**Background**

Makers of face-frame kitchen cabinets need a concealed, self-closing cabinet hinge that stays out of sight when the door is shut. Two hinges carry each door. Installers hang doors quickly and then line them up by eye, often alone.

The maker is a volume hardware firm. It has moulding, die casting, turning, wire forming, presswork, heading, heat treatment, plating and automated assembly, and the usual suppliers of metals, plastics and fasteners.

**Goals**

- Open a 19 mm square-edged door to at least 95 degrees without it touching the frame.
- Pull the door shut over at least the last 20 degrees, with at least 0.1 N m per hinge when shut, also with the heaviest door.
- Let the door stay where it is left between 30 and 85 degrees.
- Adjust overlay by at least 1.5 mm each way and depth by at least 2.5 mm in all, with the door hanging and a size 2 Pozidriv screwdriver. Settings must hold in use.
- Adjust height by at least 2 mm each way.

**Constraints**

- Volume: 2,000,000 hinges a year.
- Door: 35 mm bore, 11 mm deep, its centre 20 mm from the door's edge. Two No. 6 countersunk wood screws, 45 mm apart, on a line 9.5 mm beyond the bore's centre, away from that edge.
- Frame: 19 mm thick. The hinge mounts on its inner edge with No. 8 pan-head wood screws. The customer supplies all screws.
- Nominal overlay is 14.3 mm, with a 4.6 mm gap between door and frame.
- With the door fully open, the hinge may stand at most 18 mm into the cabinet opening from the frame's edge.
- Doors weigh up to 15 kg and are up to 600 mm wide, with hinges about 1.25 m apart. Nothing may bend permanently.
- Vertical play at the pivot stays under 0.5 mm.
- Life is 40,000 cycles, indoors, in kitchen humidity.

**Design reasoning**

**What a 15 kg door does to two hinges**

The door weighs 147 N, so each hinge carries about 75 N along its pivot. The weight also acts 300 mm out from the hinge side. With hinges 1.25 m apart, the upper one is pulled with 147 × 0.3 / 1.25 = 35 N. That pull works against the overlay setting when the door is shut, and against the depth setting when it is open at 90 degrees.

**One pivot, buried in the door**

A multi-link hinge would carry the door clear of the frame, but it needs several pins and links in the same 35 mm bore. I first check whether one pivot is enough.

I put it 6 mm inside the door's back and 7.2 mm from its edge. With the 4.6 mm gap, it stands 10.6 mm in front of the frame. The door's back corner swings on a radius of √(6² + 7.2²) = 9.4 mm, so it always clears the frame's face. The front corner of a 19 mm door lies 13 mm and 7.2 mm from the pivot, and reaches the frame only at about 106.5 degrees. One pivot does the job, and I set the hinge's own stop at 106 degrees, where the arm's neck meets the cup's rim.

**Shut firmly, stand still elsewhere**

A coil round the pivot is the obvious closer. But a coil that gives 0.1 N m with the door shut pulls harder at every other angle. The door's weight adds only about 75 N × 0.12 × 3 mm = 0.03 N m of friction, so the door would never stay open.

I use a leaf spring in the cup, pressed by a round-nosed tongue on the arm. The nose reaches 3.8 mm from the pivot. In the middle of the swing it runs on an arc of 4 mm radius, centred only 0.2 mm from the pivot, so the force passes almost through the pin. At 90 degrees I estimate 257 N on the nose. Friction resists with 0.12 × 257 × (3.8 + 1.5) = 0.16 N m, which I estimate is more than the spring's own turning moment there.

Near shut, the nose runs onto a straight ramp at the spring's tip. There an estimated 113 N acts about 1.7 mm beside the pivot. That gives 0.19 N m, and about 0.12 N m after friction.

The spring is 1 mm spring steel with a blade 14.4 mm wide. At 90 degrees the force has a lever of about 8.8 mm to the fulcrum on the cup's floor, so the bending stress is 257 × 8.8 / (14.4 × 1² / 6) = 940 MPa. The inside of the bend and the waist toward the 6 mm tail see more, an estimated 1,200 MPa. This calls for hardened and tempered steel.

**A thin cup**

The pocket must admit the 19.4 mm wide front of the carrier when the door shuts, so it is 22.4 mm wide inside and narrows to 15 mm at the pivot. With 0.8 mm sheet its walls lie within 17.2 mm of the bore's centre, and it is 10.8 mm deep. A cast cup with 1.2 mm walls round the same pocket would reach 17.6 mm and 11.2 mm, and would not go in. I draw it from steel.

The floor is open under the pivot so that the spring can sink. A raised tab holds the spring's tail down, and a low bead stops the tongue from dragging the spring toward the pivot.

**Adjusting a hung door**

Slots with clamping screws would let the door drop or slide the moment they are loosened. Two eccentric cams, each with a recess for a size 2 Pozidriv bit, move it under load instead.

- The side cam has a 2.6 mm offset. It slides the arm across the carrier's front face by 5.2 mm, less 0.2 mm for the fits.
- The depth cam has a 1.75 mm offset. It slides the carrier along the base by 3.5 mm, less the same 0.2 mm.

Each cam is riveted so that head and tail squeeze two sheets, which low ribs hold 0.2 mm apart. The sheets bow and act as a spring, and riveting stops when the cam turns at 0.5 N m. The door's pull turns the side cam with at most 35 N × 2.6 mm = 0.09 N m, so the setting holds.

Height is set rarely, so a slot in the base under the frame screw is enough.

**From the door to one frame screw**

The weight passes from the cup's wall to lugs on the 1.5 mm arm, then through the carrier's ears and legs (1.2 mm) to the side walls of the base (1 mm). With the depth cam turned fully out, the pivot lies 23.2 mm in front of the frame screw, so 75 N twists the base with 1.7 N m. The clamped screw seat and four dimples are meant to hold this (their grip in the frame's wood has yet to be tested), and tabs 19.4 mm apart, in front of the frame and behind it, limit any turning.

Two 2.2 mm guide pins join carrier and base and keep the depth slide straight. The carrier's legs are cut back at the front, because the door's corner swings up past the frame's edge there.

**Dies for sheet, headers for wire**

At two million a year, every piece comes from its own press or heading tools.

- Carrier and base are DC01 steel, and the cup is the deep-drawing grade DC04. All three are blanked and formed in transfer dies. This asks for one thickness, round corners, and holes pierced after forming wherever forming would distort them.
- The arm is DC01 from a progressive die, which lances its tongue out of the strip between the two straps of the eye.
- These four are carbonitrided after forming, because the soft steel would yield, and then nickel plated.
- The spring is bent from annealed strip at four thicknesses inside radius, then hardened, tempered and oiled. Plating could embrittle it.
- Cams and pins are cold headed from C10C wire, nickel plated, and left soft for riveting. Each cam's peg lies within its journal's outline, so there is no undercut.

Strip, wire, oil and grease are bought in, but no finished piece.

**Closing it up**

1. Lay the arm between the carrier's ears and rivet the side cam.
2. Nest the base in the carrier, and rivet both guide pins and then the depth cam.
3. Slip the spring's tail under the cup's tab and let its bend drop behind the bead.
4. Grease spring and eye, press the eye down on the spring until the holes line up, and rivet the pivot pin.

**Check against the brief**

- **Opening, 95 degrees:** met. The stop is at 106. With the depth cam fully in, a 19 mm door meets the frame at 104. Thicker doors meet it sooner.
- **Closing torque, 0.1 N m:** missed with the heaviest door. Its weight takes 0.03 of the 0.12 N m and leaves about 0.09. More preload would use up the spring's stress margin. The spring must still press with about 140 N near shut, which leaves 0.12 × 140 / 113 − 0.03 = 0.12 N m, a fifth in hand for the guessed friction. So it needs a stronger spring steel, whose stress and fatigue have to be worked out.
- **Closing range, 20 degrees:** to be tested. I estimate 24 degrees, and 21 with the heaviest door.
- **Standing open, 30 to 85 degrees:** to be tested. I estimate 24 to 97.
- **Overlay:** met, 2 mm one way and 3 mm the other from 14.3 mm.
- **Depth:** met, 3.3 mm. At full depth the front guide pin's axis stands 0.2 to 0.3 mm past the tips of the base's forks, and the rear pin and the cam carry more. How much they then bear has to be worked out.
- **Settings hold:** 0.09 against 0.5 N m by sum; to be tested over life.
- **Height:** met. A screw head about 8.2 mm across lies flat in the 12.8 mm seat over 2.3 mm each way.
- **Bore and screws:** met, apart from the fillet under the flange, which touches the bore's rim over about the top 0.1 mm. Its radius is 0.6 mm, but the wall leaves only 17.5 − 17.2 = 0.3 mm, so it must shrink to 0.3 mm. The model doesn't have this yet.
- **Frame, 19 mm:** met, with 0.4 mm to spare between the tabs.
- **Reach into the opening, 18 mm:** met. The arm stands 13.1 mm in, and 15.2 mm at the smallest overlay.
- **Door load:** to be tested. The root of the base's wall sees an estimated 410 MPa, about twice what soft DC01 bears, so it relies on the hardened skin. The case depth and core strength that this takes must be worked out before release.
- **Play at the pivot:** met by sum, and to be tested. The lugs leave 0.2 mm. With 0.2 mm in each of the two slides as well, it would be 0.6 mm in all. The cams' friction is meant to hold the slides. That is not certain, so each slide has only 0.1 mm, for 0.2 + 2 × 0.1 = 0.4 mm in all, which asks for closer dies and plating. Whether the sheets keep within the last 0.1 mm after carbonitriding, and still slide, must be measured.
- **Life and kitchen humidity:** to be tested. The soft pivot pin will wear and cost some closing torque. Once that loss is measured, the stronger spring must make up for it too.

One more weak spot is the open stop. It takes an estimated 4.4 N m per hinge before metal bends, which is only about 15 N at the edge of a 600 mm door. A hand easily exceeds that, so the demand that nothing bend permanently is missed here, and the arm's neck and the carrier's face must be thicker. The load from a heavy door flung open has to be worked out first, and a thicker neck needs room in the cup. The model below has neither this nor the stronger spring yet; both must be in it before release.

design.py (build123d, millimetres) builds the pieces and their assembly, and ends with product, the parts list, where each made piece names the folder of its shop programs. Its other words: bodies: what moves as one, the first standing still; joins: how the copies of a body hold; joints: a tree, each at 0 in the pose drawn; holds_by: the pair that keeps a setting, or hand, or load; stops: copies that meet at the end of a range; loops: pins that close a linkage; followers: pushed along until they touch; order: each copy with the way it comes from, and how far; show: about six seconds of the product at work; stands: false if it is held, hung or bolted down; mounted: what a wall, door or bench holds; along: threaded on before the wire is fixed; part_of: the larger machine; limbs: a latch, tab or flap that bends as part of its piece; carries: the load of its use; yearly: how many are made in a year; spec: the ratings, loads, sizes and flows of such a product; turn: leaves its place by turning.

FILE: design.py
"""Concealed self-closing hinge for face-frame cabinets: 106 degrees, 9/16 inch overlay, drawn open by 90 degrees."""

from math import acos, asin, atan2, cos, degrees, hypot, pi, radians, sin, sqrt, tan

from build123d import *


def mirrored(half):
    """A whole outline from its corners on the +y side."""
    return half + [(x, -y, *radius) for x, y, *radius in reversed(half)]


def joggle(radii, straight, rise):
    """Angle and run of two opposite bends with a straight between them, which shift a strip by rise."""
    angle = asin((rise - radii) / hypot(radii, straight)) + atan2(radii, straight)
    return degrees(angle), radii * sin(angle) + straight * cos(angle)


# Outlines list corners, (x, y) or (x, y, radius). Paths of bent strip list straights, and bends as (inside radius, angle).

# Door and frame
DOOR_EDGE, DOOR_GAP = 20, 4.6  # door's edge to the bore's centre, and door to frame
OVERLAY, FRAME_T = 14.3, 19.4  # 9/16 inch overlay; the tabs pass over a standard 3/4 inch face frame
OPEN, DRAWN, OVERCLOSE = 106, 90, 2.5
PIVOT = Vector(-12.8, 0, 4.8)  # so placed that a square-edged 19 mm door opens fully and clears the frame
PLAY, FIT = 0.2, 0.1  # between moving sheets, and in the pivot, the cams and the sides of both slides

# Cup, about the centre of the standard 35 mm hinge bore, 11 deep, with screws 45 apart and 9.5 off its centre
CUP_T, CUP_DEPTH = 0.8, 10.8
FLANGE_D, WING_L, WING_SPAN, WING_R, WING_ROOT_R = 38, 20, 60, 5, 1.5
SCREW_X, SCREW_PITCH, SCREW_HOLE, SCREW_SINK = 9.5, 45, 5.8, 8.3
PAD_L, PAD_W, PAD_Y, PAD_R, PAD_H = 18, 16, 21.1, 4.2, 1
POCKET_END, POCKET_W, POCKET_CORNER, POCKET_R, FLOOR_R, RIM_R = 15.2, 22.4, (3, 4.7), 3.5, 1.6, 1.4
SHOULDER_X, SHOULDER_RUN, SHOULDER_LEAN, NECK_W = -3.2, 2.4, 27, 15
TAB_X, TAB_END, TAB_W, TAB_R, SLIT_X, SLIT_Y = 8, 11.8, 9, 1.8, 6.4, 4.6
TAB_H, TAB_SLOPE, TAB_DRAFT = 1.5, 10, 35  # the tab falls toward its closed end, and the spring bears there
NECK_END, NECK_R = -15.3, 2
OPENING_X, OPENING_W = -8, 13.2  # the floor is open under the pivot, so that the spring can sink
NOSE_WINDOW_H = 7.5  # the neck's end is open for the eye, the tongue and the spring's tip
SCREWS = [(SCREW_X, SCREW_PITCH / 2), (SCREW_X, -SCREW_PITCH / 2)]
SLIT = mirrored([(TAB_X, SLIT_Y, CUP_T / 2), (SLIT_X, SLIT_Y, CUP_T / 2)])  # the spring's tail steps down through it
OPENING = mirrored([(OPENING_X, OPENING_W / 2, CUP_T), (NECK_END + CUP_T, OPENING_W / 2)])
NOSE_WINDOW = [(-OPENING_W / 2, 0), (OPENING_W / 2, 0), (OPENING_W / 2, NOSE_WINDOW_H, CUP_T), (-OPENING_W / 2, NOSE_WINDOW_H, CUP_T)]

# Pins: semi-tubular rivets, whose hollow tails roll over before the shanks can swell
PIVOT_D, PIVOT_HEAD = 3, 4.2
GUIDE_D, GUIDE_HEAD, PIN_HEAD_H, PIN_EDGE_R = 2.2, 3.8, 0.6, 0.4
TUBE_WALL, TUBE_SUNK, CLINCH, CLINCH_H, LEAD_IN = 0.4, 0.4, 1.1, 0.4, 0.2  # the rolled tail is CLINCH wider than the shank
PIVOT_HOLE, GUIDE_HOLE, PIVOT_GRIP = PIVOT_D + FIT, GUIDE_D + PLAY, NECK_W + 2 * CUP_T + FIT

# Cams. Each joins two sheets that ribs hold apart: riveting bows them, and their spring keeps the friction
DEPTH_HEAD, DEPTH_HEAD_H, SIDE_HEAD, SIDE_HEAD_H, CAM_EDGE_R = 8.2, 2.8, 9, 2, 0.2
DEPTH_JOURNAL, DEPTH_PEG, DEPTH_RANGE = 7.2, 3.6, (-0.5 - FIT, 2.8 + FIT)  # the rated travel, and what the fits take from it
SIDE_JOURNAL, SIDE_PEG, SIDE_RANGE = 8, 2.7, (-2 - FIT, 3 + FIT)
PEG_TAIL, PEG_TAIL_H = 2, 0.9  # the riveted tail is so much wider than the peg
RIB_W, RIB_H = 1.2, 0.2
JOURNAL_SHORT, NIP = 0.15, 0.04  # the journal ends within its sheet; the tail is riveted until the cam turns at 0.5 N m
DEPTH_THROW, SIDE_THROW = [(high - low) / 2 for low, high in (DEPTH_RANGE, SIDE_RANGE)]
DEPTH_MIDDLE, SIDE_MIDDLE = sum(DEPTH_RANGE) / 2, sum(SIDE_RANGE) / 2
CROSS_SPAN, CROSS_W, CROSS_CORE, CROSS_DRAFT = 5.4, 1.3, 2.5, 2  # for a size 2 Pozidriv bit (ISO 8764), 2.3 wide at its tip
DEPTH_CROSS_H, SIDE_CROSS_H = 3, 2.7  # the bit enters until it is 5.3 and 4.6 wide at the mouth
CONE = [(1.6, DEPTH_HEAD_H), (1.15, DEPTH_HEAD_H - DEPTH_CROSS_H), (0, DEPTH_HEAD_H - DEPTH_CROSS_H - 0.4)]  # the tapered core of the depth cam's recess
TICK_SPAN, TICK_W, TICK_DEPTH = 5.8, 0.2, 0.08

# Arm, about the pivot
ARM_T, ARM_BACK, ARM_TOP, PLATE_W, PLATE_R, SIDE_CAM_Z = 1.5, -1.6, 20.2, 16.9, 0.8, 14.5
PLATE_FOOT, ARM_BEND_R, EYE_W, EYE_R, EYE_CURL = 9, 0.75, 12.6, PIVOT_HOLE / 2, 290
ARM_NECK_W = NECK_W - 2 * NECK_R  # as wide as the straight part of the rim that stops it
LUG_W, LUG_L = NECK_W - PLAY, 3.8  # the lugs run between the cup's walls and carry the door's weight
TONGUE_W, NOSE_REACH, NOSE_LEAD = 6, 3.8, 24  # the tongue's round end is the cam; as drawn it stands NOSE_LEAD degrees before the plumb line
RIM = Vector(PIVOT.X - NECK_END + RIM_R, CUP_DEPTH + CUP_T - RIM_R - PIVOT.Z)
CRANK = degrees(atan2(RIM.X, RIM.Y) + asin((EYE_R - RIM_R) / RIM.length)) - (OPEN - DRAWN)  # fully open, the neck lies on the cup's rim
NECK_L = ((EYE_R + ARM_T) * cos(radians(CRANK)) - ARM_BACK - ARM_T) / sin(radians(CRANK)) - ARM_BEND_R * tan(radians(CRANK / 2))
PLATE_L = ARM_TOP - NECK_L * cos(radians(CRANK)) - (EYE_R + ARM_T + ARM_BEND_R) * sin(radians(CRANK))
NOSE = Vector(0, ARM_T / 2 - NOSE_REACH).rotate(Axis.Z, NOSE_LEAD)
TONGUE_L = sqrt(NOSE.length ** 2 - (EYE_R + ARM_T / 2) ** 2)
TONGUE_TURN = 90 + CRANK - NOSE_LEAD - degrees(asin(TONGUE_L / NOSE.length))
ARM_PATH = [PLATE_L, (ARM_BEND_R, CRANK), NECK_L]
EYE_PATH = ARM_PATH + [(EYE_R, -EYE_CURL)]
TONGUE_PATH = ARM_PATH + [(EYE_R, -TONGUE_TURN), TONGUE_L]

# Leaf spring, as it lies under the tongue: tail, step, fulcrum, hump, an arc about the pivot, and a ramp that shuts the door
SPRING_T, BLADE_W, BLADE_X, BLADE_R, TAIL_W, TAIL_X, TAIL_R, WAIST_R = 1, 14.4, 2.6, 2.5, 6, 5, 1, 4  # the waist is rounded wider, against fatigue
SPRING_R, LAND, TAIL_END, STEP_X, ARCH = 4, 1.05, 10.6, 9.3, 0.3  # it arches so far off the floor before the step
ARC_RISE, RISE_L = 22, 3.4  # it climbs to the hump as gently as the shut arm's neck, which so stays clear of it
ARC_PAST, RAMP_L, TAPER_X, TIP_X, TIP_W = 30, 2.1, -7.4, -17.2, 5  # the blade narrows to clear the round of the cup's floor
ARC_OFF = Vector(0, SPRING_R - NOSE_REACH)  # the arc's centre lies so far off the pivot, and the open door stays where it is left
PRELOAD = 6.8  # when free, it is bent so many degrees further at the fulcrum
RADII = 2 * SPRING_R + SPRING_T
HUMP = Vector(PIVOT.X, PIVOT.Z) + ARC_OFF + Vector(RISE_L, -RADII).rotate(Axis.Z, ARC_RISE)
STEP, STEP_RUN = joggle(RADII, LAND, CUP_T + ARCH)
ROOT, ROOT_RUN = joggle(RADII, LAND, HUMP.Y + SPRING_R - CUP_T)
ROOT_X = HUMP.X + ROOT_RUN
SPAN = sqrt((STEP_X - STEP_RUN - ROOT_X) ** 2 + (RADII - ARCH) ** 2 - RADII ** 2)
DIP = joggle(RADII, SPAN, ARCH)[0]
TAIL_PATH = [TAIL_END - STEP_X, (SPRING_R, -STEP), LAND, (SPRING_R, STEP + DIP), SPAN]
SPRING_PATH = TAIL_PATH + [(SPRING_R, -DIP - ROOT), LAND, (SPRING_R, ROOT + ARC_RISE), RISE_L, (SPRING_R, -ARC_RISE - ARC_PAST), RAMP_L]
BEAD_W, BEAD_H = 3.2, 0.5
BEAD_X = ROOT_X - (SPRING_R + SPRING_T) * tan(radians(ROOT / 2)) - BEAD_W / 2 + FIT  # it seats the tail in the tab's closed end

# Carrier, about the line where its front face meets the plane of the frame's edge
CARRIER_AT = PIVOT + (ARM_BACK - RIB_H, 0, OVERLAY - DOOR_EDGE - PIVOT.X)
CARRIER_T, CARRIER_L, CARRIER_W, EDGE_R, KNEE_R, RAMP_X = 1.2, 35.4, 19.4, 2, 3.6, (-24, -10.5)
REAR_H, FRONT_H, EAR_TOP = 6, 11.5, 8.4  # heights
FACE_W, RELIEF_X, NOTCH_L, NOTCH_W, EAR_END, TOOTH_X, TOOTH_R, FACE_RIB_Y = 13, -2.6, 2.5, 4, 4, (-1.3, 1), 0.6, 5.7
LEG_FOOT, FACE_FOOT, LEG_CUT_X = 0.3, 3.2, (-7.3, -4)  # the front stands clear of the swinging flange and of the door's corner
TENON_Z, TENON_H, APRON_W, APRON_TOP = 5.5, 2, CARRIER_W - 2 * CARRIER_T - PLAY, 8.4  # the face widens, and a tenon is staked in each leg
DEPTH_CAM_X, FRONT_PIN, GUIDE_GRIP = -30, Vector(-4.5, 0, 6.2), CARRIER_W + PLAY
DENT_Y, DENT = -6, (5.6, 1.2, 0.25)  # shallow impression beside the depth cam
WINDOW = mirrored([(-8, 2.3, 3.5), (-12.2, 7.3, 3.5), (-25, 7.3, 4)])
FACE_PATH = [-RELIEF_X - EDGE_R, (EDGE_R - CARRIER_T, -90), FRONT_H - EDGE_R - FACE_FOOT]
EAR_PATH = [4.3, (1, -35), 1]  # the ear guides the arm's edge, and its tip turns in before it
SIDE_SLOT_Z = PIVOT.Z + SIDE_CAM_Z - CARRIER_AT.Z - SIDE_MIDDLE

# Base, about the frame screw
BASE_AT = Vector(PIVOT.X - (CUP_DEPTH - PIVOT.Z) - DOOR_GAP - FRAME_T / 2, 0, CARRIER_AT.Z)
BASE_X = BASE_AT.X - CARRIER_AT.X
BASE_T, BEND_R = 1, 0.5
BASE_W, SLOT_L, SLOT_W = CARRIER_W - 2 * CARRIER_T - FIT, 10.8, 6  # the slot takes a No. 8 pan-head wood screw, and sets the door's height
SEAT_D, SEAT_H, SEAT_END, SEAT_R, SHELF_W, LOOP_W, RISER_X = 12.8, 0.4, 5.5, 2, 10, 7, -6.2
DIMPLES, DIMPLE_D, DIMPLE_H = mirrored([(-6.8, 7.2), (5.6, 5.9)]), 1.5, 0.6
SHELF_END, FLOOR_END, FRONT_TAB_L, REAR_TAB_L = -14.5, 11, 1.4, 3  # the door's corner swings past the front tab
SHELF_H, SHELF_RIB_Y, SHELF_RIB_L = REAR_H - CARRIER_T - RIB_H, 4.3, 5
WALL_X, WALL_H, WALL_NOSE = (-4, DEPTH_RANGE[0] - CARRIER_T - FIT - BASE_X), (2.8, 9.1), 2.5  # the walls end just behind the carrier's face
REAR_PIN = Vector(FRAME_T / 2 - GUIDE_HOLE / 2, 0, 3.6)
FOLD = BEND_R + BASE_T
FLOOR_Y, HEEL_Y = BASE_W / 2 - FOLD, BASE_W / 2 - PLAY
LOOP_PATH = [FRAME_T / 2 - GUIDE_HOLE - FOLD - SEAT_END, (BEND_R, 90), REAR_PIN.Z - FOLD, (GUIDE_HOLE / 2, -180), REAR_PIN.Z + FRONT_TAB_L]
SHELF_PATH = [-RISER_X - BEND_R - SEAT_END, (BEND_R, -90), SHELF_H - 2 * FOLD, (BEND_R, 90), RISER_X - FOLD - SHELF_END]
TAB_PATH = [(BEND_R, 90), REAR_TAB_L + SEAT_H - BEND_R]
FORK_X = FRONT_PIN.X - BASE_X + DEPTH_RANGE[0] - PLAY - GUIDE_HOLE / 2  # each wall ends in a fork for the front pin
FORK_Z = [FRONT_PIN.Z + way * (GUIDE_HOLE + PLAY) / 2 for way in (-1, 1)]
WALL = [(FLOOR_END, SEAT_H + FOLD), (WALL_X[1] - WALL_NOSE, FACE_FOOT), (WALL_X[1], FACE_FOOT, BEND_R),
        (WALL_X[1], FORK_Z[0]), *[(FORK_X, z, GUIDE_HOLE / 2) for z in FORK_Z], (WALL_X[1], FORK_Z[1]),
        (WALL_X[1], WALL_H[1], BEND_R), (WALL_X[1] - WALL_NOSE, WALL_H[1], FOLD), (WALL_X[0], WALL_H[0])]
BASE_SIDE = [(SHELF_END, -REAR_TAB_L), (FLOOR_END, -REAR_TAB_L), *WALL, (-SEAT_END, REAR_H), (SHELF_END, REAR_H)]
PIN_SLOT_X, DEPTH_SLOT_X = BASE_X + REAR_PIN.X - DEPTH_MIDDLE, DEPTH_CAM_X - BASE_X + DEPTH_MIDDLE

# Both cams stand at the factory setting
DEPTH_CAM = Location(CARRIER_AT + (DEPTH_CAM_X, 0, REAR_H), (0, 0, degrees(acos(DEPTH_MIDDLE / DEPTH_THROW))))
SIDE_CAM = Location(PIVOT + (ARM_BACK + ARM_T, 0, SIDE_CAM_Z), (0, 90, degrees(acos(SIDE_MIDDLE / SIDE_THROW))))


def rounded(outline):
    with BuildSketch() as shape:
        Polygon(*[corner[:2] for corner in outline], align=None)
        for x, y, *radius in outline:
            if radius:
                fillet(shape.vertices().sort_by_distance((x, y, 0))[0], radius[0])
    return shape.sketch


def strip(start, heading, path, thickness):
    """The edge view of a bent strip whose middle follows a path."""
    with BuildSketch() as view:
        with BuildLine():
            at, way = Vector(start), Vector(1, 0).rotate(Axis.Z, heading)
            for step in path:
                run = JernArc(at, way, step[0] + thickness / 2, step[1]) if isinstance(step, tuple) else Line(at, at + way * step)
                at, way = run @ 1, run % 1
        trace(line_width=thickness)
    return view.sketch


def across(view, width, y=0):
    """A side view, extruded to a width about y."""
    with BuildPart() as part:
        with BuildSketch(Plane.XZ.offset(-y)):
            add(view)
        extrude(amount=width / 2, both=True)
    return part.part


def ribs(plane, y, length):
    """Two low ribs that stand on a plane, along its x."""
    with BuildPart() as pair:
        with BuildSketch(Plane(plane.origin, plane.y_dir, plane.x_dir)):
            with Locations((y, 0), (-y, 0)):
                Trapezoid(RIB_W, RIB_H, 30, align=(Align.CENTER, Align.MIN))
        extrude(amount=length / 2, both=True)
    return pair.part


def pocket_outline(z):
    """The pocket's inside at a height; the radius is negative where the wall turns outward."""
    x = SHOULDER_X - (z - CUP_T) * tan(radians(SHOULDER_LEAN))
    return mirrored([(POCKET_END, POCKET_W / 2 - POCKET_CORNER[1], POCKET_R), (POCKET_END - POCKET_CORNER[0], POCKET_W / 2, POCKET_R),
                     (x, POCKET_W / 2, POCKET_R), (x - SHOULDER_RUN, NECK_W / 2, -POCKET_R), (NECK_END, NECK_W / 2, NECK_R)])


def cup_form(below):
    """A block whose top lies so far below the cup's upper face."""
    top, flank = CUP_DEPTH + CUP_T - below, below * tan(radians(45 / 2))
    with BuildPart() as pocket:
        for z in (CUP_T, CUP_DEPTH + 2 * CUP_T):
            with BuildSketch(Plane.XY.offset(z)):
                Polygon(*[corner[:2] for corner in pocket_outline(z)], align=None)
        loft(ruled=True)
        if below:
            offset(amount=below, kind=Kind.INTERSECTION)
        for x, y, radius in pocket_outline(CUP_DEPTH / 2):
            fillet(pocket.edges().sort_by_distance((x, y, CUP_DEPTH / 2))[0], abs(radius + below))
        fillet(pocket.edges().group_by(Axis.Z)[0], FLOOR_R + below)
    with BuildPart() as tab:  # holds the spring's tail down
        inset = below * tan(radians(45 - TAB_DRAFT / 2))
        with BuildSketch(Plane.XY.offset(CUP_T - below)):
            with Locations(((TAB_END + SLIT_X) / 2, 0)):
                RectangleRounded(TAB_END - SLIT_X - 2 * inset, TAB_W - 2 * inset, TAB_R - inset)
        extrude(amount=TAB_H, taper=TAB_DRAFT)
        split(bisect_by=Plane(Location((TAIL_END, 0, CUP_T + SPRING_T - below), (0, TAB_SLOPE, 0))), keep=Keep.BOTTOM)
    with BuildPart() as bead:  # the spring's rising flank bears on it, so the tongue can't draw the spring toward the pivot
        inset = below * tan(radians(ROOT / 2))
        with BuildSketch(Plane.XY.offset(CUP_T - below)):
            with Locations((BEAD_X, 0)):
                SlotOverall(BLADE_W - 2 * inset, BEAD_W - 2 * inset, rotation=90)
        extrude(amount=BEAD_H, taper=90 - ROOT)
    with BuildPart() as form:
        with BuildSketch(Plane.XY.offset(top)):
            Rectangle(2 * FLANGE_D, 2 * WING_SPAN)
        extrude(amount=-2 * CUP_DEPTH)
        add(pocket.part, mode=Mode.SUBTRACT)
        fillet(form.faces().sort_by(Axis.Z)[-1].inner_wires()[0].edges(), RIM_R - below)
        with BuildSketch(Plane.XY.offset(top)):  # screw pads
            with Locations((SCREW_X, PAD_Y), (SCREW_X, -PAD_Y)):
                RectangleRounded(PAD_L - 2 * flank, PAD_W - 2 * flank, PAD_R - flank)
        extrude(amount=PAD_H, taper=45)
        fillet(form.edges().group_by(Axis.Z)[-1], RIM_R - below)
        with BuildSketch(Plane.XY.offset(top + PAD_H)):  # countersinks for No. 6 wood screws
            with Locations(*SCREWS):
                Circle(SCREW_SINK / 2 + flank)
        extrude(amount=-PAD_H, taper=45, mode=Mode.SUBTRACT)
        add([tab.part, bead.part])
    return form.part


def cup_shell():
    """The cup as drawn, before it is pierced."""
    with BuildPart() as shell:
        with BuildSketch():
            Circle(FLANGE_D / 2)
            with Locations((SCREW_X, 0)):
                RectangleRounded(WING_L, WING_SPAN, WING_R)
            fillet([v for v in vertices() if v.X < 0 and 1 < abs(v.Y) < FLANGE_D / 2], WING_ROOT_R)
        extrude(amount=2 * CUP_DEPTH, both=True)
        add(cup_form(0), mode=Mode.INTERSECT)
        add(cup_form(CUP_T), mode=Mode.SUBTRACT)
    return shell.part


def make_cup():
    with BuildPart() as cup:
        add(cup_shell())
        with BuildSketch():
            add([rounded(SLIT), rounded(OPENING)])
            with Locations(*SCREWS):
                Circle(SCREW_HOLE / 2)
        extrude(amount=2 * CUP_DEPTH, mode=Mode.SUBTRACT)
        with BuildSketch(Plane.XZ):
            with Locations((PIVOT.X, PIVOT.Z)):
                Circle(PIVOT_HOLE / 2)
        extrude(amount=POCKET_W / 2, both=True, mode=Mode.SUBTRACT)
        with BuildSketch(Plane.YZ.offset(NECK_END)):
            add(rounded(NOSE_WINDOW))
        extrude(amount=CUP_T + FIT, both=True, mode=Mode.SUBTRACT)
    return cup.part


def make_leaf_spring():
    with BuildPart() as spring:
        add(across(strip((TAIL_END, SPRING_T / 2), 180, SPRING_PATH, SPRING_T), BLADE_W))
        with BuildSketch():
            add(rounded(mirrored([(TAIL_END, TAIL_W / 2, TAIL_R), (TAIL_X, TAIL_W / 2, WAIST_R), (BLADE_X, BLADE_W / 2, BLADE_R),
                                  (TAPER_X, BLADE_W / 2), (TIP_X, TIP_W / 2)])))
        extrude(amount=CUP_DEPTH, both=True, mode=Mode.INTERSECT)
    return spring.part

def make_arm():
    top, strap = (ARM_BACK + ARM_T / 2, ARM_TOP), (EYE_W - TONGUE_W) / 2
    eye = strip(Vector(EYE_R + ARM_T / 2, LUG_L / 2).rotate(Axis.Z, CRANK), CRANK - 90, [LUG_L / 2, EYE_PATH[-1]], ARM_T)
    with BuildPart() as arm:
        add(across(strip(top, -90, ARM_PATH, ARM_T), ARM_NECK_W))
        add(across(strip(top, -90, TONGUE_PATH, ARM_T), TONGUE_W))
        with BuildSketch(Plane.XZ):  # the tongue's end, coined round
            with Locations(NOSE):
                Circle(ARM_T / 2)
        extrude(amount=TONGUE_W / 2, both=True)
        add([across(eye, strap, side * (EYE_W - strap) / 2) for side in (1, -1)])
        with BuildSketch(Plane.YZ.rotated((0, -CRANK, 0)).offset(EYE_R)):  # lugs
            with Locations((0, (LUG_L + PLAY) / 2)):
                RectangleRounded(LUG_W, LUG_L - PLAY, PLATE_R)
        extrude(amount=ARM_T)
        with BuildSketch(Plane.YZ.offset(ARM_BACK)):  # plate
            with Locations((0, (ARM_TOP + PLATE_FOOT) / 2)):
                RectangleRounded(PLATE_W, ARM_TOP - PLATE_FOOT, PLATE_R)
        extrude(amount=ARM_T)
        with Locations(Plane.YZ.location * Pos(0, SIDE_CAM_Z, ARM_BACK + ARM_T)):
            Hole((SIDE_JOURNAL + FIT) / 2, ARM_T)
    return arm.part

def carrier_form(inside, steps=12):
    """A block that lies so far inside the channel's outer face. Its top rises in an S, and its shoulders swell at the knee."""
    with BuildPart() as form:
        for k in range(steps + 1):
            run = (RELIEF_X - RAMP_X[0]) * k / steps
            rise = (FRONT_H - REAR_H) * sin(pi / 2 * min(1, run / (RAMP_X[1] - RAMP_X[0]))) ** 2
            with BuildSketch(Plane.YZ.offset(RAMP_X[0] + run)):
                Rectangle(CARRIER_W - 2 * inside, REAR_H + rise - inside, align=(Align.CENTER, Align.MIN))
                fillet(vertices().group_by(Axis.Y)[-1], EDGE_R + (KNEE_R - EDGE_R) * sin(pi * k / steps) ** 2 - inside)
        loft()
        extrude(form.faces().sort_by(Axis.X)[0], amount=CARRIER_L + RAMP_X[0])
    return form.part


def carrier_shell():
    """The carrier as formed, before it is trimmed and pierced."""
    with BuildPart() as ear:
        with BuildSketch():
            add(strip((RELIEF_X, (CARRIER_W - CARRIER_T) / 2), 0, EAR_PATH, CARRIER_T))
        extrude(amount=FRONT_H, both=True)
        add(across(rounded([(RELIEF_X, 0), (EAR_END, 0), (EAR_END, EAR_TOP), (TOOTH_X[1], EAR_TOP), (TOOTH_X[1], FRONT_H, TOOTH_R),
                            (TOOTH_X[0], FRONT_H, TOOTH_R), (TOOTH_X[0], EAR_TOP, TOOTH_R), (RELIEF_X, EAR_TOP)]), 2 * CARRIER_W), mode=Mode.INTERSECT)
    with BuildPart() as shell:
        add(carrier_form(0))
        add(carrier_form(CARRIER_T), mode=Mode.SUBTRACT)
        add(across(strip((RELIEF_X, FRONT_H - CARRIER_T / 2), 0, FACE_PATH, CARRIER_T), FACE_W))
        add([ear.part, ear.part.mirror(Plane.XZ)])
        with Locations((0, 0, FACE_FOOT)):
            Box(CARRIER_T, CARRIER_W, APRON_TOP - FACE_FOOT, align=(Align.MAX, Align.CENTER, Align.MIN))
        for x, mode in ((0, Mode.ADD), (-CARRIER_T, Mode.SUBTRACT)):  # the arm slides on these ribs
            add(ribs(Plane((x, 0, (FACE_FOOT + FRONT_H - EDGE_R) / 2), (0, 0, 1), (1, 0, 0)), FACE_RIB_Y, FRONT_H - EDGE_R - FACE_FOOT), mode=mode)
        with Locations((0, 0, FRONT_H)):  # a tab, lanced out of the bend, backs the arm's plate
            Box(CARRIER_T, NOTCH_W, EDGE_R, align=(Align.MAX, Align.CENTER, Align.MAX))
        with Locations((DEPTH_CAM_X, DENT_Y, REAR_H)):
            Box(*DENT, align=(Align.CENTER, Align.CENTER, Align.MAX), mode=Mode.SUBTRACT)
    return shell.part


def make_carrier():
    with BuildPart() as carrier:
        add(carrier_shell())
        with BuildSketch():
            add(rounded(WINDOW))
            with Locations((DEPTH_CAM_X, 0)):
                Circle((DEPTH_JOURNAL + FIT) / 2)
        extrude(amount=FRONT_H, mode=Mode.SUBTRACT)
        with BuildSketch(Plane.YZ):
            with Locations((0, SIDE_SLOT_Z)):  # for the side cam's peg
                SlotCenterToCenter(2 * SIDE_THROW + PLAY, SIDE_PEG + FIT)
        extrude(amount=-NOTCH_L, mode=Mode.SUBTRACT)
        for y in (APRON_W / 2, CARRIER_T - CARRIER_W / 2):  # the face meets each leg only by its tenon, which is staked to fill its mortise
            with BuildSketch(Plane.XZ.offset(y)):
                with Locations((-CARRIER_T / 2, TENON_Z)):
                    Rectangle(CARRIER_T, 2 * (APRON_TOP - TENON_Z))
                    Rectangle(CARRIER_T, TENON_H, mode=Mode.SUBTRACT)
            extrude(amount=PLAY / 2, mode=Mode.SUBTRACT)
        with BuildSketch(Plane.XY.offset(FRONT_H)):
            Rectangle(NOTCH_L, NOTCH_W, align=(Align.MAX, Align.CENTER))
            Rectangle(CARRIER_T, NOTCH_W - PLAY, align=(Align.MAX, Align.CENTER), mode=Mode.SUBTRACT)
        extrude(amount=-EDGE_R, mode=Mode.SUBTRACT)
        with BuildSketch(Plane.XZ):
            add(rounded([(-CARRIER_L, -1), (EAR_END, -1), (EAR_END, FACE_FOOT), (LEG_CUT_X[1], FACE_FOOT, EDGE_R),
                         (LEG_CUT_X[0], LEG_FOOT, EDGE_R), (-CARRIER_L, LEG_FOOT)]))
            with Locations((FRONT_PIN.X, FRONT_PIN.Z)):
                Circle(GUIDE_HOLE / 2)
            with Locations((PIN_SLOT_X, REAR_PIN.Z)):  # slides on the rear pin
                SlotCenterToCenter(2 * (DEPTH_THROW + PLAY), GUIDE_HOLE)
        extrude(amount=CARRIER_W, both=True, mode=Mode.SUBTRACT)
    return carrier.part


def seat_form(below):
    """The hollow of the screw seat, so far below its upper face. The seat lies on the wood, so the screw clamps solid metal."""
    with BuildPart() as seat:
        for rise in (0, SEAT_H + BEND_R / 4):
            grow = rise + below * tan(radians(45 / 2))
            with BuildSketch(Plane.XY.offset(BASE_T - below + rise)):
                Circle(SEAT_D / 2 + grow)
                Rectangle(FRAME_T / 2, SHELF_W + 2 * grow, align=(Align.MAX, Align.CENTER))
                Rectangle(FRAME_T / 2, LOOP_W + 2 * grow, align=(Align.MIN, Align.CENTER))
                fillet([v for v in vertices() if 1 < abs(v.X) < SEAT_D / 2 + 1], SEAT_R - grow)
        loft(ruled=True)
    return seat.part


def base_shell():
    """The base as formed, before it is trimmed and pierced."""
    tab_x, tab_y, loop_y = BEND_R - FRAME_T / 2, SHELF_W / 2 + BASE_T, LOOP_W / 2 + BASE_T
    seat_z, floor_z = BASE_T / 2, SEAT_H + BASE_T / 2
    with BuildPart() as wall:
        with BuildSketch(Plane.YZ.offset(WALL_X[0])):
            add(strip((FLOOR_Y, floor_z), 0, [(BEND_R, 90), WALL_H[1] - FOLD], BASE_T))
        extrude(amount=WALL_X[1] - WALL_X[0])
    with BuildPart() as shell:
        with BuildSketch(Plane.XY.offset(SEAT_H)):
            add(rounded(mirrored([(FLOOR_END, FLOOR_Y), (WALL_X[0] - BEND_R, FLOOR_Y, BEND_R), (WALL_X[0] - FOLD, HEEL_Y, BEND_R), (tab_x, HEEL_Y)])))
        extrude(amount=BASE_T)
        add(seat_form(BASE_T))
        add(seat_form(0), mode=Mode.SUBTRACT)
        with BuildSketch():  # the loop and the shelf are cut free from the floor
            add(rounded(mirrored([(SEAT_END, loop_y, BASE_T), (FRAME_T, loop_y)])))
            add(rounded(mirrored([(-SEAT_END, tab_y, BEND_R), (-FRAME_T, tab_y)])))
        extrude(amount=REAR_H, mode=Mode.SUBTRACT)
        for z, mode in ((SEAT_H, Mode.ADD), (SEAT_H + BASE_T, Mode.SUBTRACT)):  # dimples that bite the wood
            with BuildSketch(Plane.XY.offset(z)):
                with Locations(*DIMPLES):
                    Circle(DIMPLE_D / 2)
            extrude(amount=-DIMPLE_H, taper=45, mode=mode)
        add(across(strip((SEAT_END, seat_z), 0, LOOP_PATH, BASE_T), LOOP_W))  # over the rear pin and down the frame's front
        add(across(strip((-SEAT_END, seat_z), 180, SHELF_PATH, BASE_T), SHELF_W))  # up to the depth cam
        for z, mode in ((SHELF_H, Mode.ADD), (SHELF_H - BASE_T, Mode.SUBTRACT)):  # the carrier slides on these ribs
            add(ribs(Plane((DEPTH_SLOT_X, 0, z)), SHELF_RIB_Y, SHELF_RIB_L), mode=mode)
        for side in (1, -1):  # tabs behind the frame
            add(across(strip((tab_x, floor_z), 180, TAB_PATH, BASE_T), HEEL_Y - tab_y, side * (HEEL_Y + tab_y) / 2))
        add([wall.part, wall.part.mirror(Plane.XZ)])
    return shell.part


def make_base():
    with BuildPart() as base:
        add(base_shell())
        add(across(rounded(BASE_SIDE), 2 * BASE_W), mode=Mode.INTERSECT)
        with BuildSketch():
            SlotOverall(SLOT_L, SLOT_W, rotation=90)
            with Locations((DEPTH_SLOT_X, 0)):  # for the depth cam's peg
                SlotCenterToCenter(2 * DEPTH_THROW + PLAY, DEPTH_PEG + FIT, rotation=90)
        extrude(amount=REAR_H, mode=Mode.SUBTRACT)
        with BuildSketch(Plane.XZ):  # for the rear pin
            with Locations((REAR_PIN.X, REAR_PIN.Z)):
                Circle(GUIDE_HOLE / 2)
        extrude(amount=BASE_W, both=True, mode=Mode.SUBTRACT)
    return base.part


def cross(inset=0):
    """The outline of the cross recess: four wings round a core."""
    span, side, core = [size / 2 - inset for size in (CROSS_SPAN, CROSS_W, CROSS_CORE)]
    wing = [Vector(p) for p in ((core, -side), (span, -side), (span, side), (core, side))]
    return [tuple(p.rotate(Axis.Z, turn))[:2] for turn in range(0, 360, 90) for p in wing]


def eccentric(head, high, deep, journal, peg, throw, outer, inner, riveted):
    """A cam, about the underside of its head. Head and riveted tail squeeze two sheets, and that friction keeps the setting."""
    grip, tail = outer + RIB_H + inner - NIP, peg + PEG_TAIL
    with BuildPart() as cam:
        with BuildSketch():
            Circle(head / 2)
        extrude(amount=high)
        fillet(cam.edges().sort_by(Axis.Z)[-1], CAM_EDGE_R)
        with BuildSketch():
            Circle(journal / 2)
        extrude(amount=JOURNAL_SHORT - outer)
        with BuildSketch():
            with Locations((throw, 0)):
                Circle(peg / 2)
        extrude(amount=-grip if riveted else -grip - PEG_TAIL_H * (tail / peg) ** 2)
        if riveted:
            with Locations((throw, 0, -grip - PEG_TAIL_H / 2)):
                Cylinder(tail / 2, PEG_TAIL_H)
        with BuildSketch(Plane.XY.offset(high)):
            Polygon(*cross(), align=None)
        extrude(amount=-deep, taper=CROSS_DRAFT, mode=Mode.SUBTRACT)
        with BuildSketch(Plane.XY.offset(high)):  # the fine ticks that mark a Pozidriv recess
            for turn in (45, -45):
                Rectangle(TICK_SPAN, TICK_W, rotation=turn)
        extrude(amount=-TICK_DEPTH, mode=Mode.SUBTRACT)
    return cam.part


def make_side_cam(riveted=True):
    return eccentric(SIDE_HEAD, SIDE_HEAD_H, SIDE_CROSS_H, SIDE_JOURNAL, SIDE_PEG, SIDE_THROW, ARM_T, CARRIER_T, riveted)


def make_depth_cam(riveted=True):
    with BuildPart() as cam:
        add(eccentric(DEPTH_HEAD, DEPTH_HEAD_H, DEPTH_CROSS_H, DEPTH_JOURNAL, DEPTH_PEG, DEPTH_THROW, CARRIER_T, BASE_T, riveted))
        with BuildSketch(Plane.XZ):
            Polygon(*CONE, (0, DEPTH_HEAD_H), align=None)
        revolve(axis=Axis.Z, mode=Mode.SUBTRACT)
    return cam.part


def tubular_rivet(d, head, grip, riveted):
    """A pin, about the underside of its head. Its hollow tail is pointed to find the holes, and then rolled over."""
    bore, clinch = d - 2 * TUBE_WALL, d + CLINCH
    tail = CLINCH_H if riveted else CLINCH_H * (clinch ** 2 - bore ** 2) / (d ** 2 - bore ** 2)
    with BuildPart() as pin:
        with BuildSketch():
            Circle(head / 2)
        extrude(amount=PIN_HEAD_H)
        fillet(pin.edges().sort_by(Axis.Z)[-1], PIN_EDGE_R)
        with BuildSketch():
            Circle(d / 2)
        extrude(amount=-grip)
        with BuildSketch(Plane.XY.offset(-grip)):
            Circle((clinch if riveted else d) / 2)
        extrude(amount=-tail)
        (fillet if riveted else chamfer)(pin.edges().sort_by(Axis.Z)[0], LEAD_IN)
        with BuildSketch(Plane.XY.offset(TUBE_SUNK - grip)):
            Circle(bore / 2)
        extrude(amount=-TUBE_SUNK - tail, mode=Mode.SUBTRACT)
    return pin.part


def make_pivot_pin(riveted=True):
    return tubular_rivet(PIVOT_D, PIVOT_HEAD, PIVOT_GRIP, riveted)


def make_guide_pin(riveted=True):
    return tubular_rivet(GUIDE_D, GUIDE_HEAD, GUIDE_GRIP, riveted)


if __name__ == "__main__":
    guide_pin = make_guide_pin()
    assembly = Compound(children=[
        Location(BASE_AT) * make_base(),  # Base-1
        Location(CARRIER_AT) * make_carrier(),  # Carrier-1
        Location(CARRIER_AT + FRONT_PIN - (0, GUIDE_GRIP / 2, 0), (90, 0, 0)) * guide_pin,  # Guide pin-1
        Location(BASE_AT + REAR_PIN - (0, GUIDE_GRIP / 2, 0), (90, 0, 0)) * guide_pin,  # Guide pin-2
        DEPTH_CAM * make_depth_cam(),  # Depth cam-1
        Location(PIVOT) * make_arm(),  # Arm-1
        SIDE_CAM * make_side_cam(),  # Side cam-1
        Location() * make_cup(),  # Cup-1
        Location() * make_leaf_spring(),  # Leaf spring-1
        Location(PIVOT - (0, PIVOT_GRIP / 2, 0), (90, 0, 0)) * make_pivot_pin(),  # Pivot pin-1
    ])

SHEET = {"material": "steel DC01", "finish": "nickel"}  # carbonitrided after forming
WIRE = {"material": "cold-heading steel C10C", "finish": "nickel", "set": True}
product = {
    "name": "Concealed face-frame cabinet hinge",
    "yearly": 2000000,
    "pieces": {
        "Base": {"folder": "base", **SHEET},
        "Carrier": {"folder": "carrier", **SHEET},
        "Arm": {"folder": "arm", **SHEET},
        "Cup": {"folder": "cup", **SHEET, "material": "steel DC04"},
        "Leaf spring": {"folder": "leaf_spring", "material": "spring steel", "finish": "#6e5d4b steel"},
        "Depth cam": {"folder": "depth_cam", **WIRE},
        "Side cam": {"folder": "side_cam", **WIRE},
        "Guide pin": {"folder": "guide_pin", **WIRE},
        "Pivot pin": {"folder": "pivot_pin", **WIRE},
    },
    "bodies": {
        "base": ["Base-1", "Guide pin-2"],  # this pin is only captive, and slides in the carrier's slots
        "carrier": ["Carrier-1", "Guide pin-1"],
        "depth cam": ["Depth cam-1"],
        "arm": ["Arm-1"],
        "side cam": ["Side cam-1"],
        "cup": ["Cup-1", "Leaf spring-1", "Pivot pin-1"],
    },
    "joins": [["Guide pin-1", "Carrier-1", "stake"], ["Pivot pin-1", "Cup-1", "stake"]],
    "joints": [
        {"name": "depth", "type": "slide", "on": "base", "moves": "carrier", "at": CARRIER_AT + FRONT_PIN, "axis": [1, 0, 0], "range": DEPTH_RANGE},
        {"name": "depth cam", "type": "hinge", "on": "carrier", "moves": "depth cam", "at": DEPTH_CAM.position, "axis": [0, 0, 1],
         "holds_by": ["Depth cam-1", "Carrier-1"]},
        {"name": "overlay", "type": "slide", "on": "carrier", "moves": "arm", "at": SIDE_CAM.position, "axis": [0, 0, -1], "range": SIDE_RANGE},
        {"name": "side cam", "type": "hinge", "on": "arm", "moves": "side cam", "at": SIDE_CAM.position, "axis": [1, 0, 0],
         "holds_by": ["Side cam-1", "Arm-1"]},
        {"name": "door", "type": "hinge", "on": "arm", "moves": "cup", "at": PIVOT, "axis": [0, 1, 0], "range": [-DRAWN - OVERCLOSE, OPEN - DRAWN],
         "holds_by": ["blade", "Arm-1"]},  # friction holds from 24 to 97 degrees open; under that the spring shuts the door with 0.12 N m
    ],
    "loops": [
        {"between": ["base", "depth cam"], "type": "slot", "axis": [0, 0, 1], "along": [0, 1, 0],
         "at": (DEPTH_CAM * Pos(DEPTH_THROW, 0, -CARRIER_T - RIB_H - BASE_T / 2)).position},
        {"between": ["carrier", "side cam"], "type": "slot", "axis": [1, 0, 0], "along": [0, 1, 0],
         "at": (SIDE_CAM * Pos(SIDE_THROW, 0, -ARM_T - RIB_H - CARRIER_T / 2)).position},
    ],
    "stops": [
        {"joint": "door", "at": OPEN - DRAWN, "between": ["Arm-1", "Cup-1"]},  # past 4.4 N m, the carrier's face and the arm's neck begin to bend
        {"joint": "door", "at": -DRAWN - OVERCLOSE, "between": ["Side cam-1", "Leaf spring-1"]},  # with a door on, the frame stops it first
    ],
    "limbs": [{"name": "blade", "of": "Leaf spring-1", "box": [[TIP_X - 1, -BLADE_W, -1], [ROOT_X, BLADE_W, PIVOT.Z]],
               "at": [ROOT_X, 0, CUP_T + SPRING_T / 2], "axis": [0, 1, 0], "range": [-1.5, 3.5]}],
    "followers": [{"joint": "blade", "between": ["blade", "Arm-1"], "toward": 1}],
    "order": [
        {"put": ["Carrier-1"]},
        {"put": ["Arm-1"], "from": [0, 0, -1], "travel": 20},
        {"put": ["Side cam-1"], "from": [1, 0, 0], "travel": 10},
        {"put": ["Base-1"], "from": [0, 0, -1], "travel": 20},
        {"put": ["Guide pin-1", "Guide pin-2"], "from": [0, -1, 0], "travel": 25},
        {"put": ["Depth cam-1"], "from": [0, 0, 1], "travel": 10},
        {"group": "sprung cup", "steps": [
            {"put": ["Cup-1"]},
            # the tail dives through the slit, and draws back under the tab as the tip swings into its window
            {"put": ["Leaf spring-1"], "turn": {"at": [TAIL_X, 0, -3.5], "axis": [0, 1, 0], "angle": 30}, "path": [[-3, 0, 3], [-5, 0, 3], [0, 0, 10]]},
        ]},
        {"put": ["@sprung cup"], "path": [[-0.8, 0, -0.8], [0, 0, -20]]},  # spring and eye are greased first
        {"put": ["Pivot pin-1"], "from": [0, -1, 0], "travel": 25},
    ],
    "show": [
        {"move": {"door": -DRAWN}, "seconds": 1.5},
        {"move": {"door": OPEN - DRAWN}, "seconds": 1.5},
        {"move": {"door": 0}, "seconds": 0.5},
        {"move": {"side cam": 360}, "seconds": 1.5},
        {"move": {"depth cam": 360}, "seconds": 1.5},
    ],
    "carries": [
        {"on": ["Cup-1"], "newtons": 75, "way": [0, -1, 0], "at": PIVOT},  # half of a 15 kg door; its other hinge keeps the pivot upright
        {"on": ["Cup-1"], "newtons": 35, "way": [1, 0, 0], "at": PIVOT},  # such a door, 600 wide, pulls so hard on its upper hinge
    ],
    "stands": False,
    "mounted": ["Base-1"],
    "part_of": "cabinet",
    "spec": {
        "size": [None, WING_SPAN, None],
        "grams": 40,
        "mates": [["Cup-1", "holes 45"]],
        "work": [{"drive": "side cam", "by": "hand", "out": "overlay", "travel": 5}, {"drive": "depth cam", "by": "hand", "out": "depth", "travel": 3.3}],
    },
}
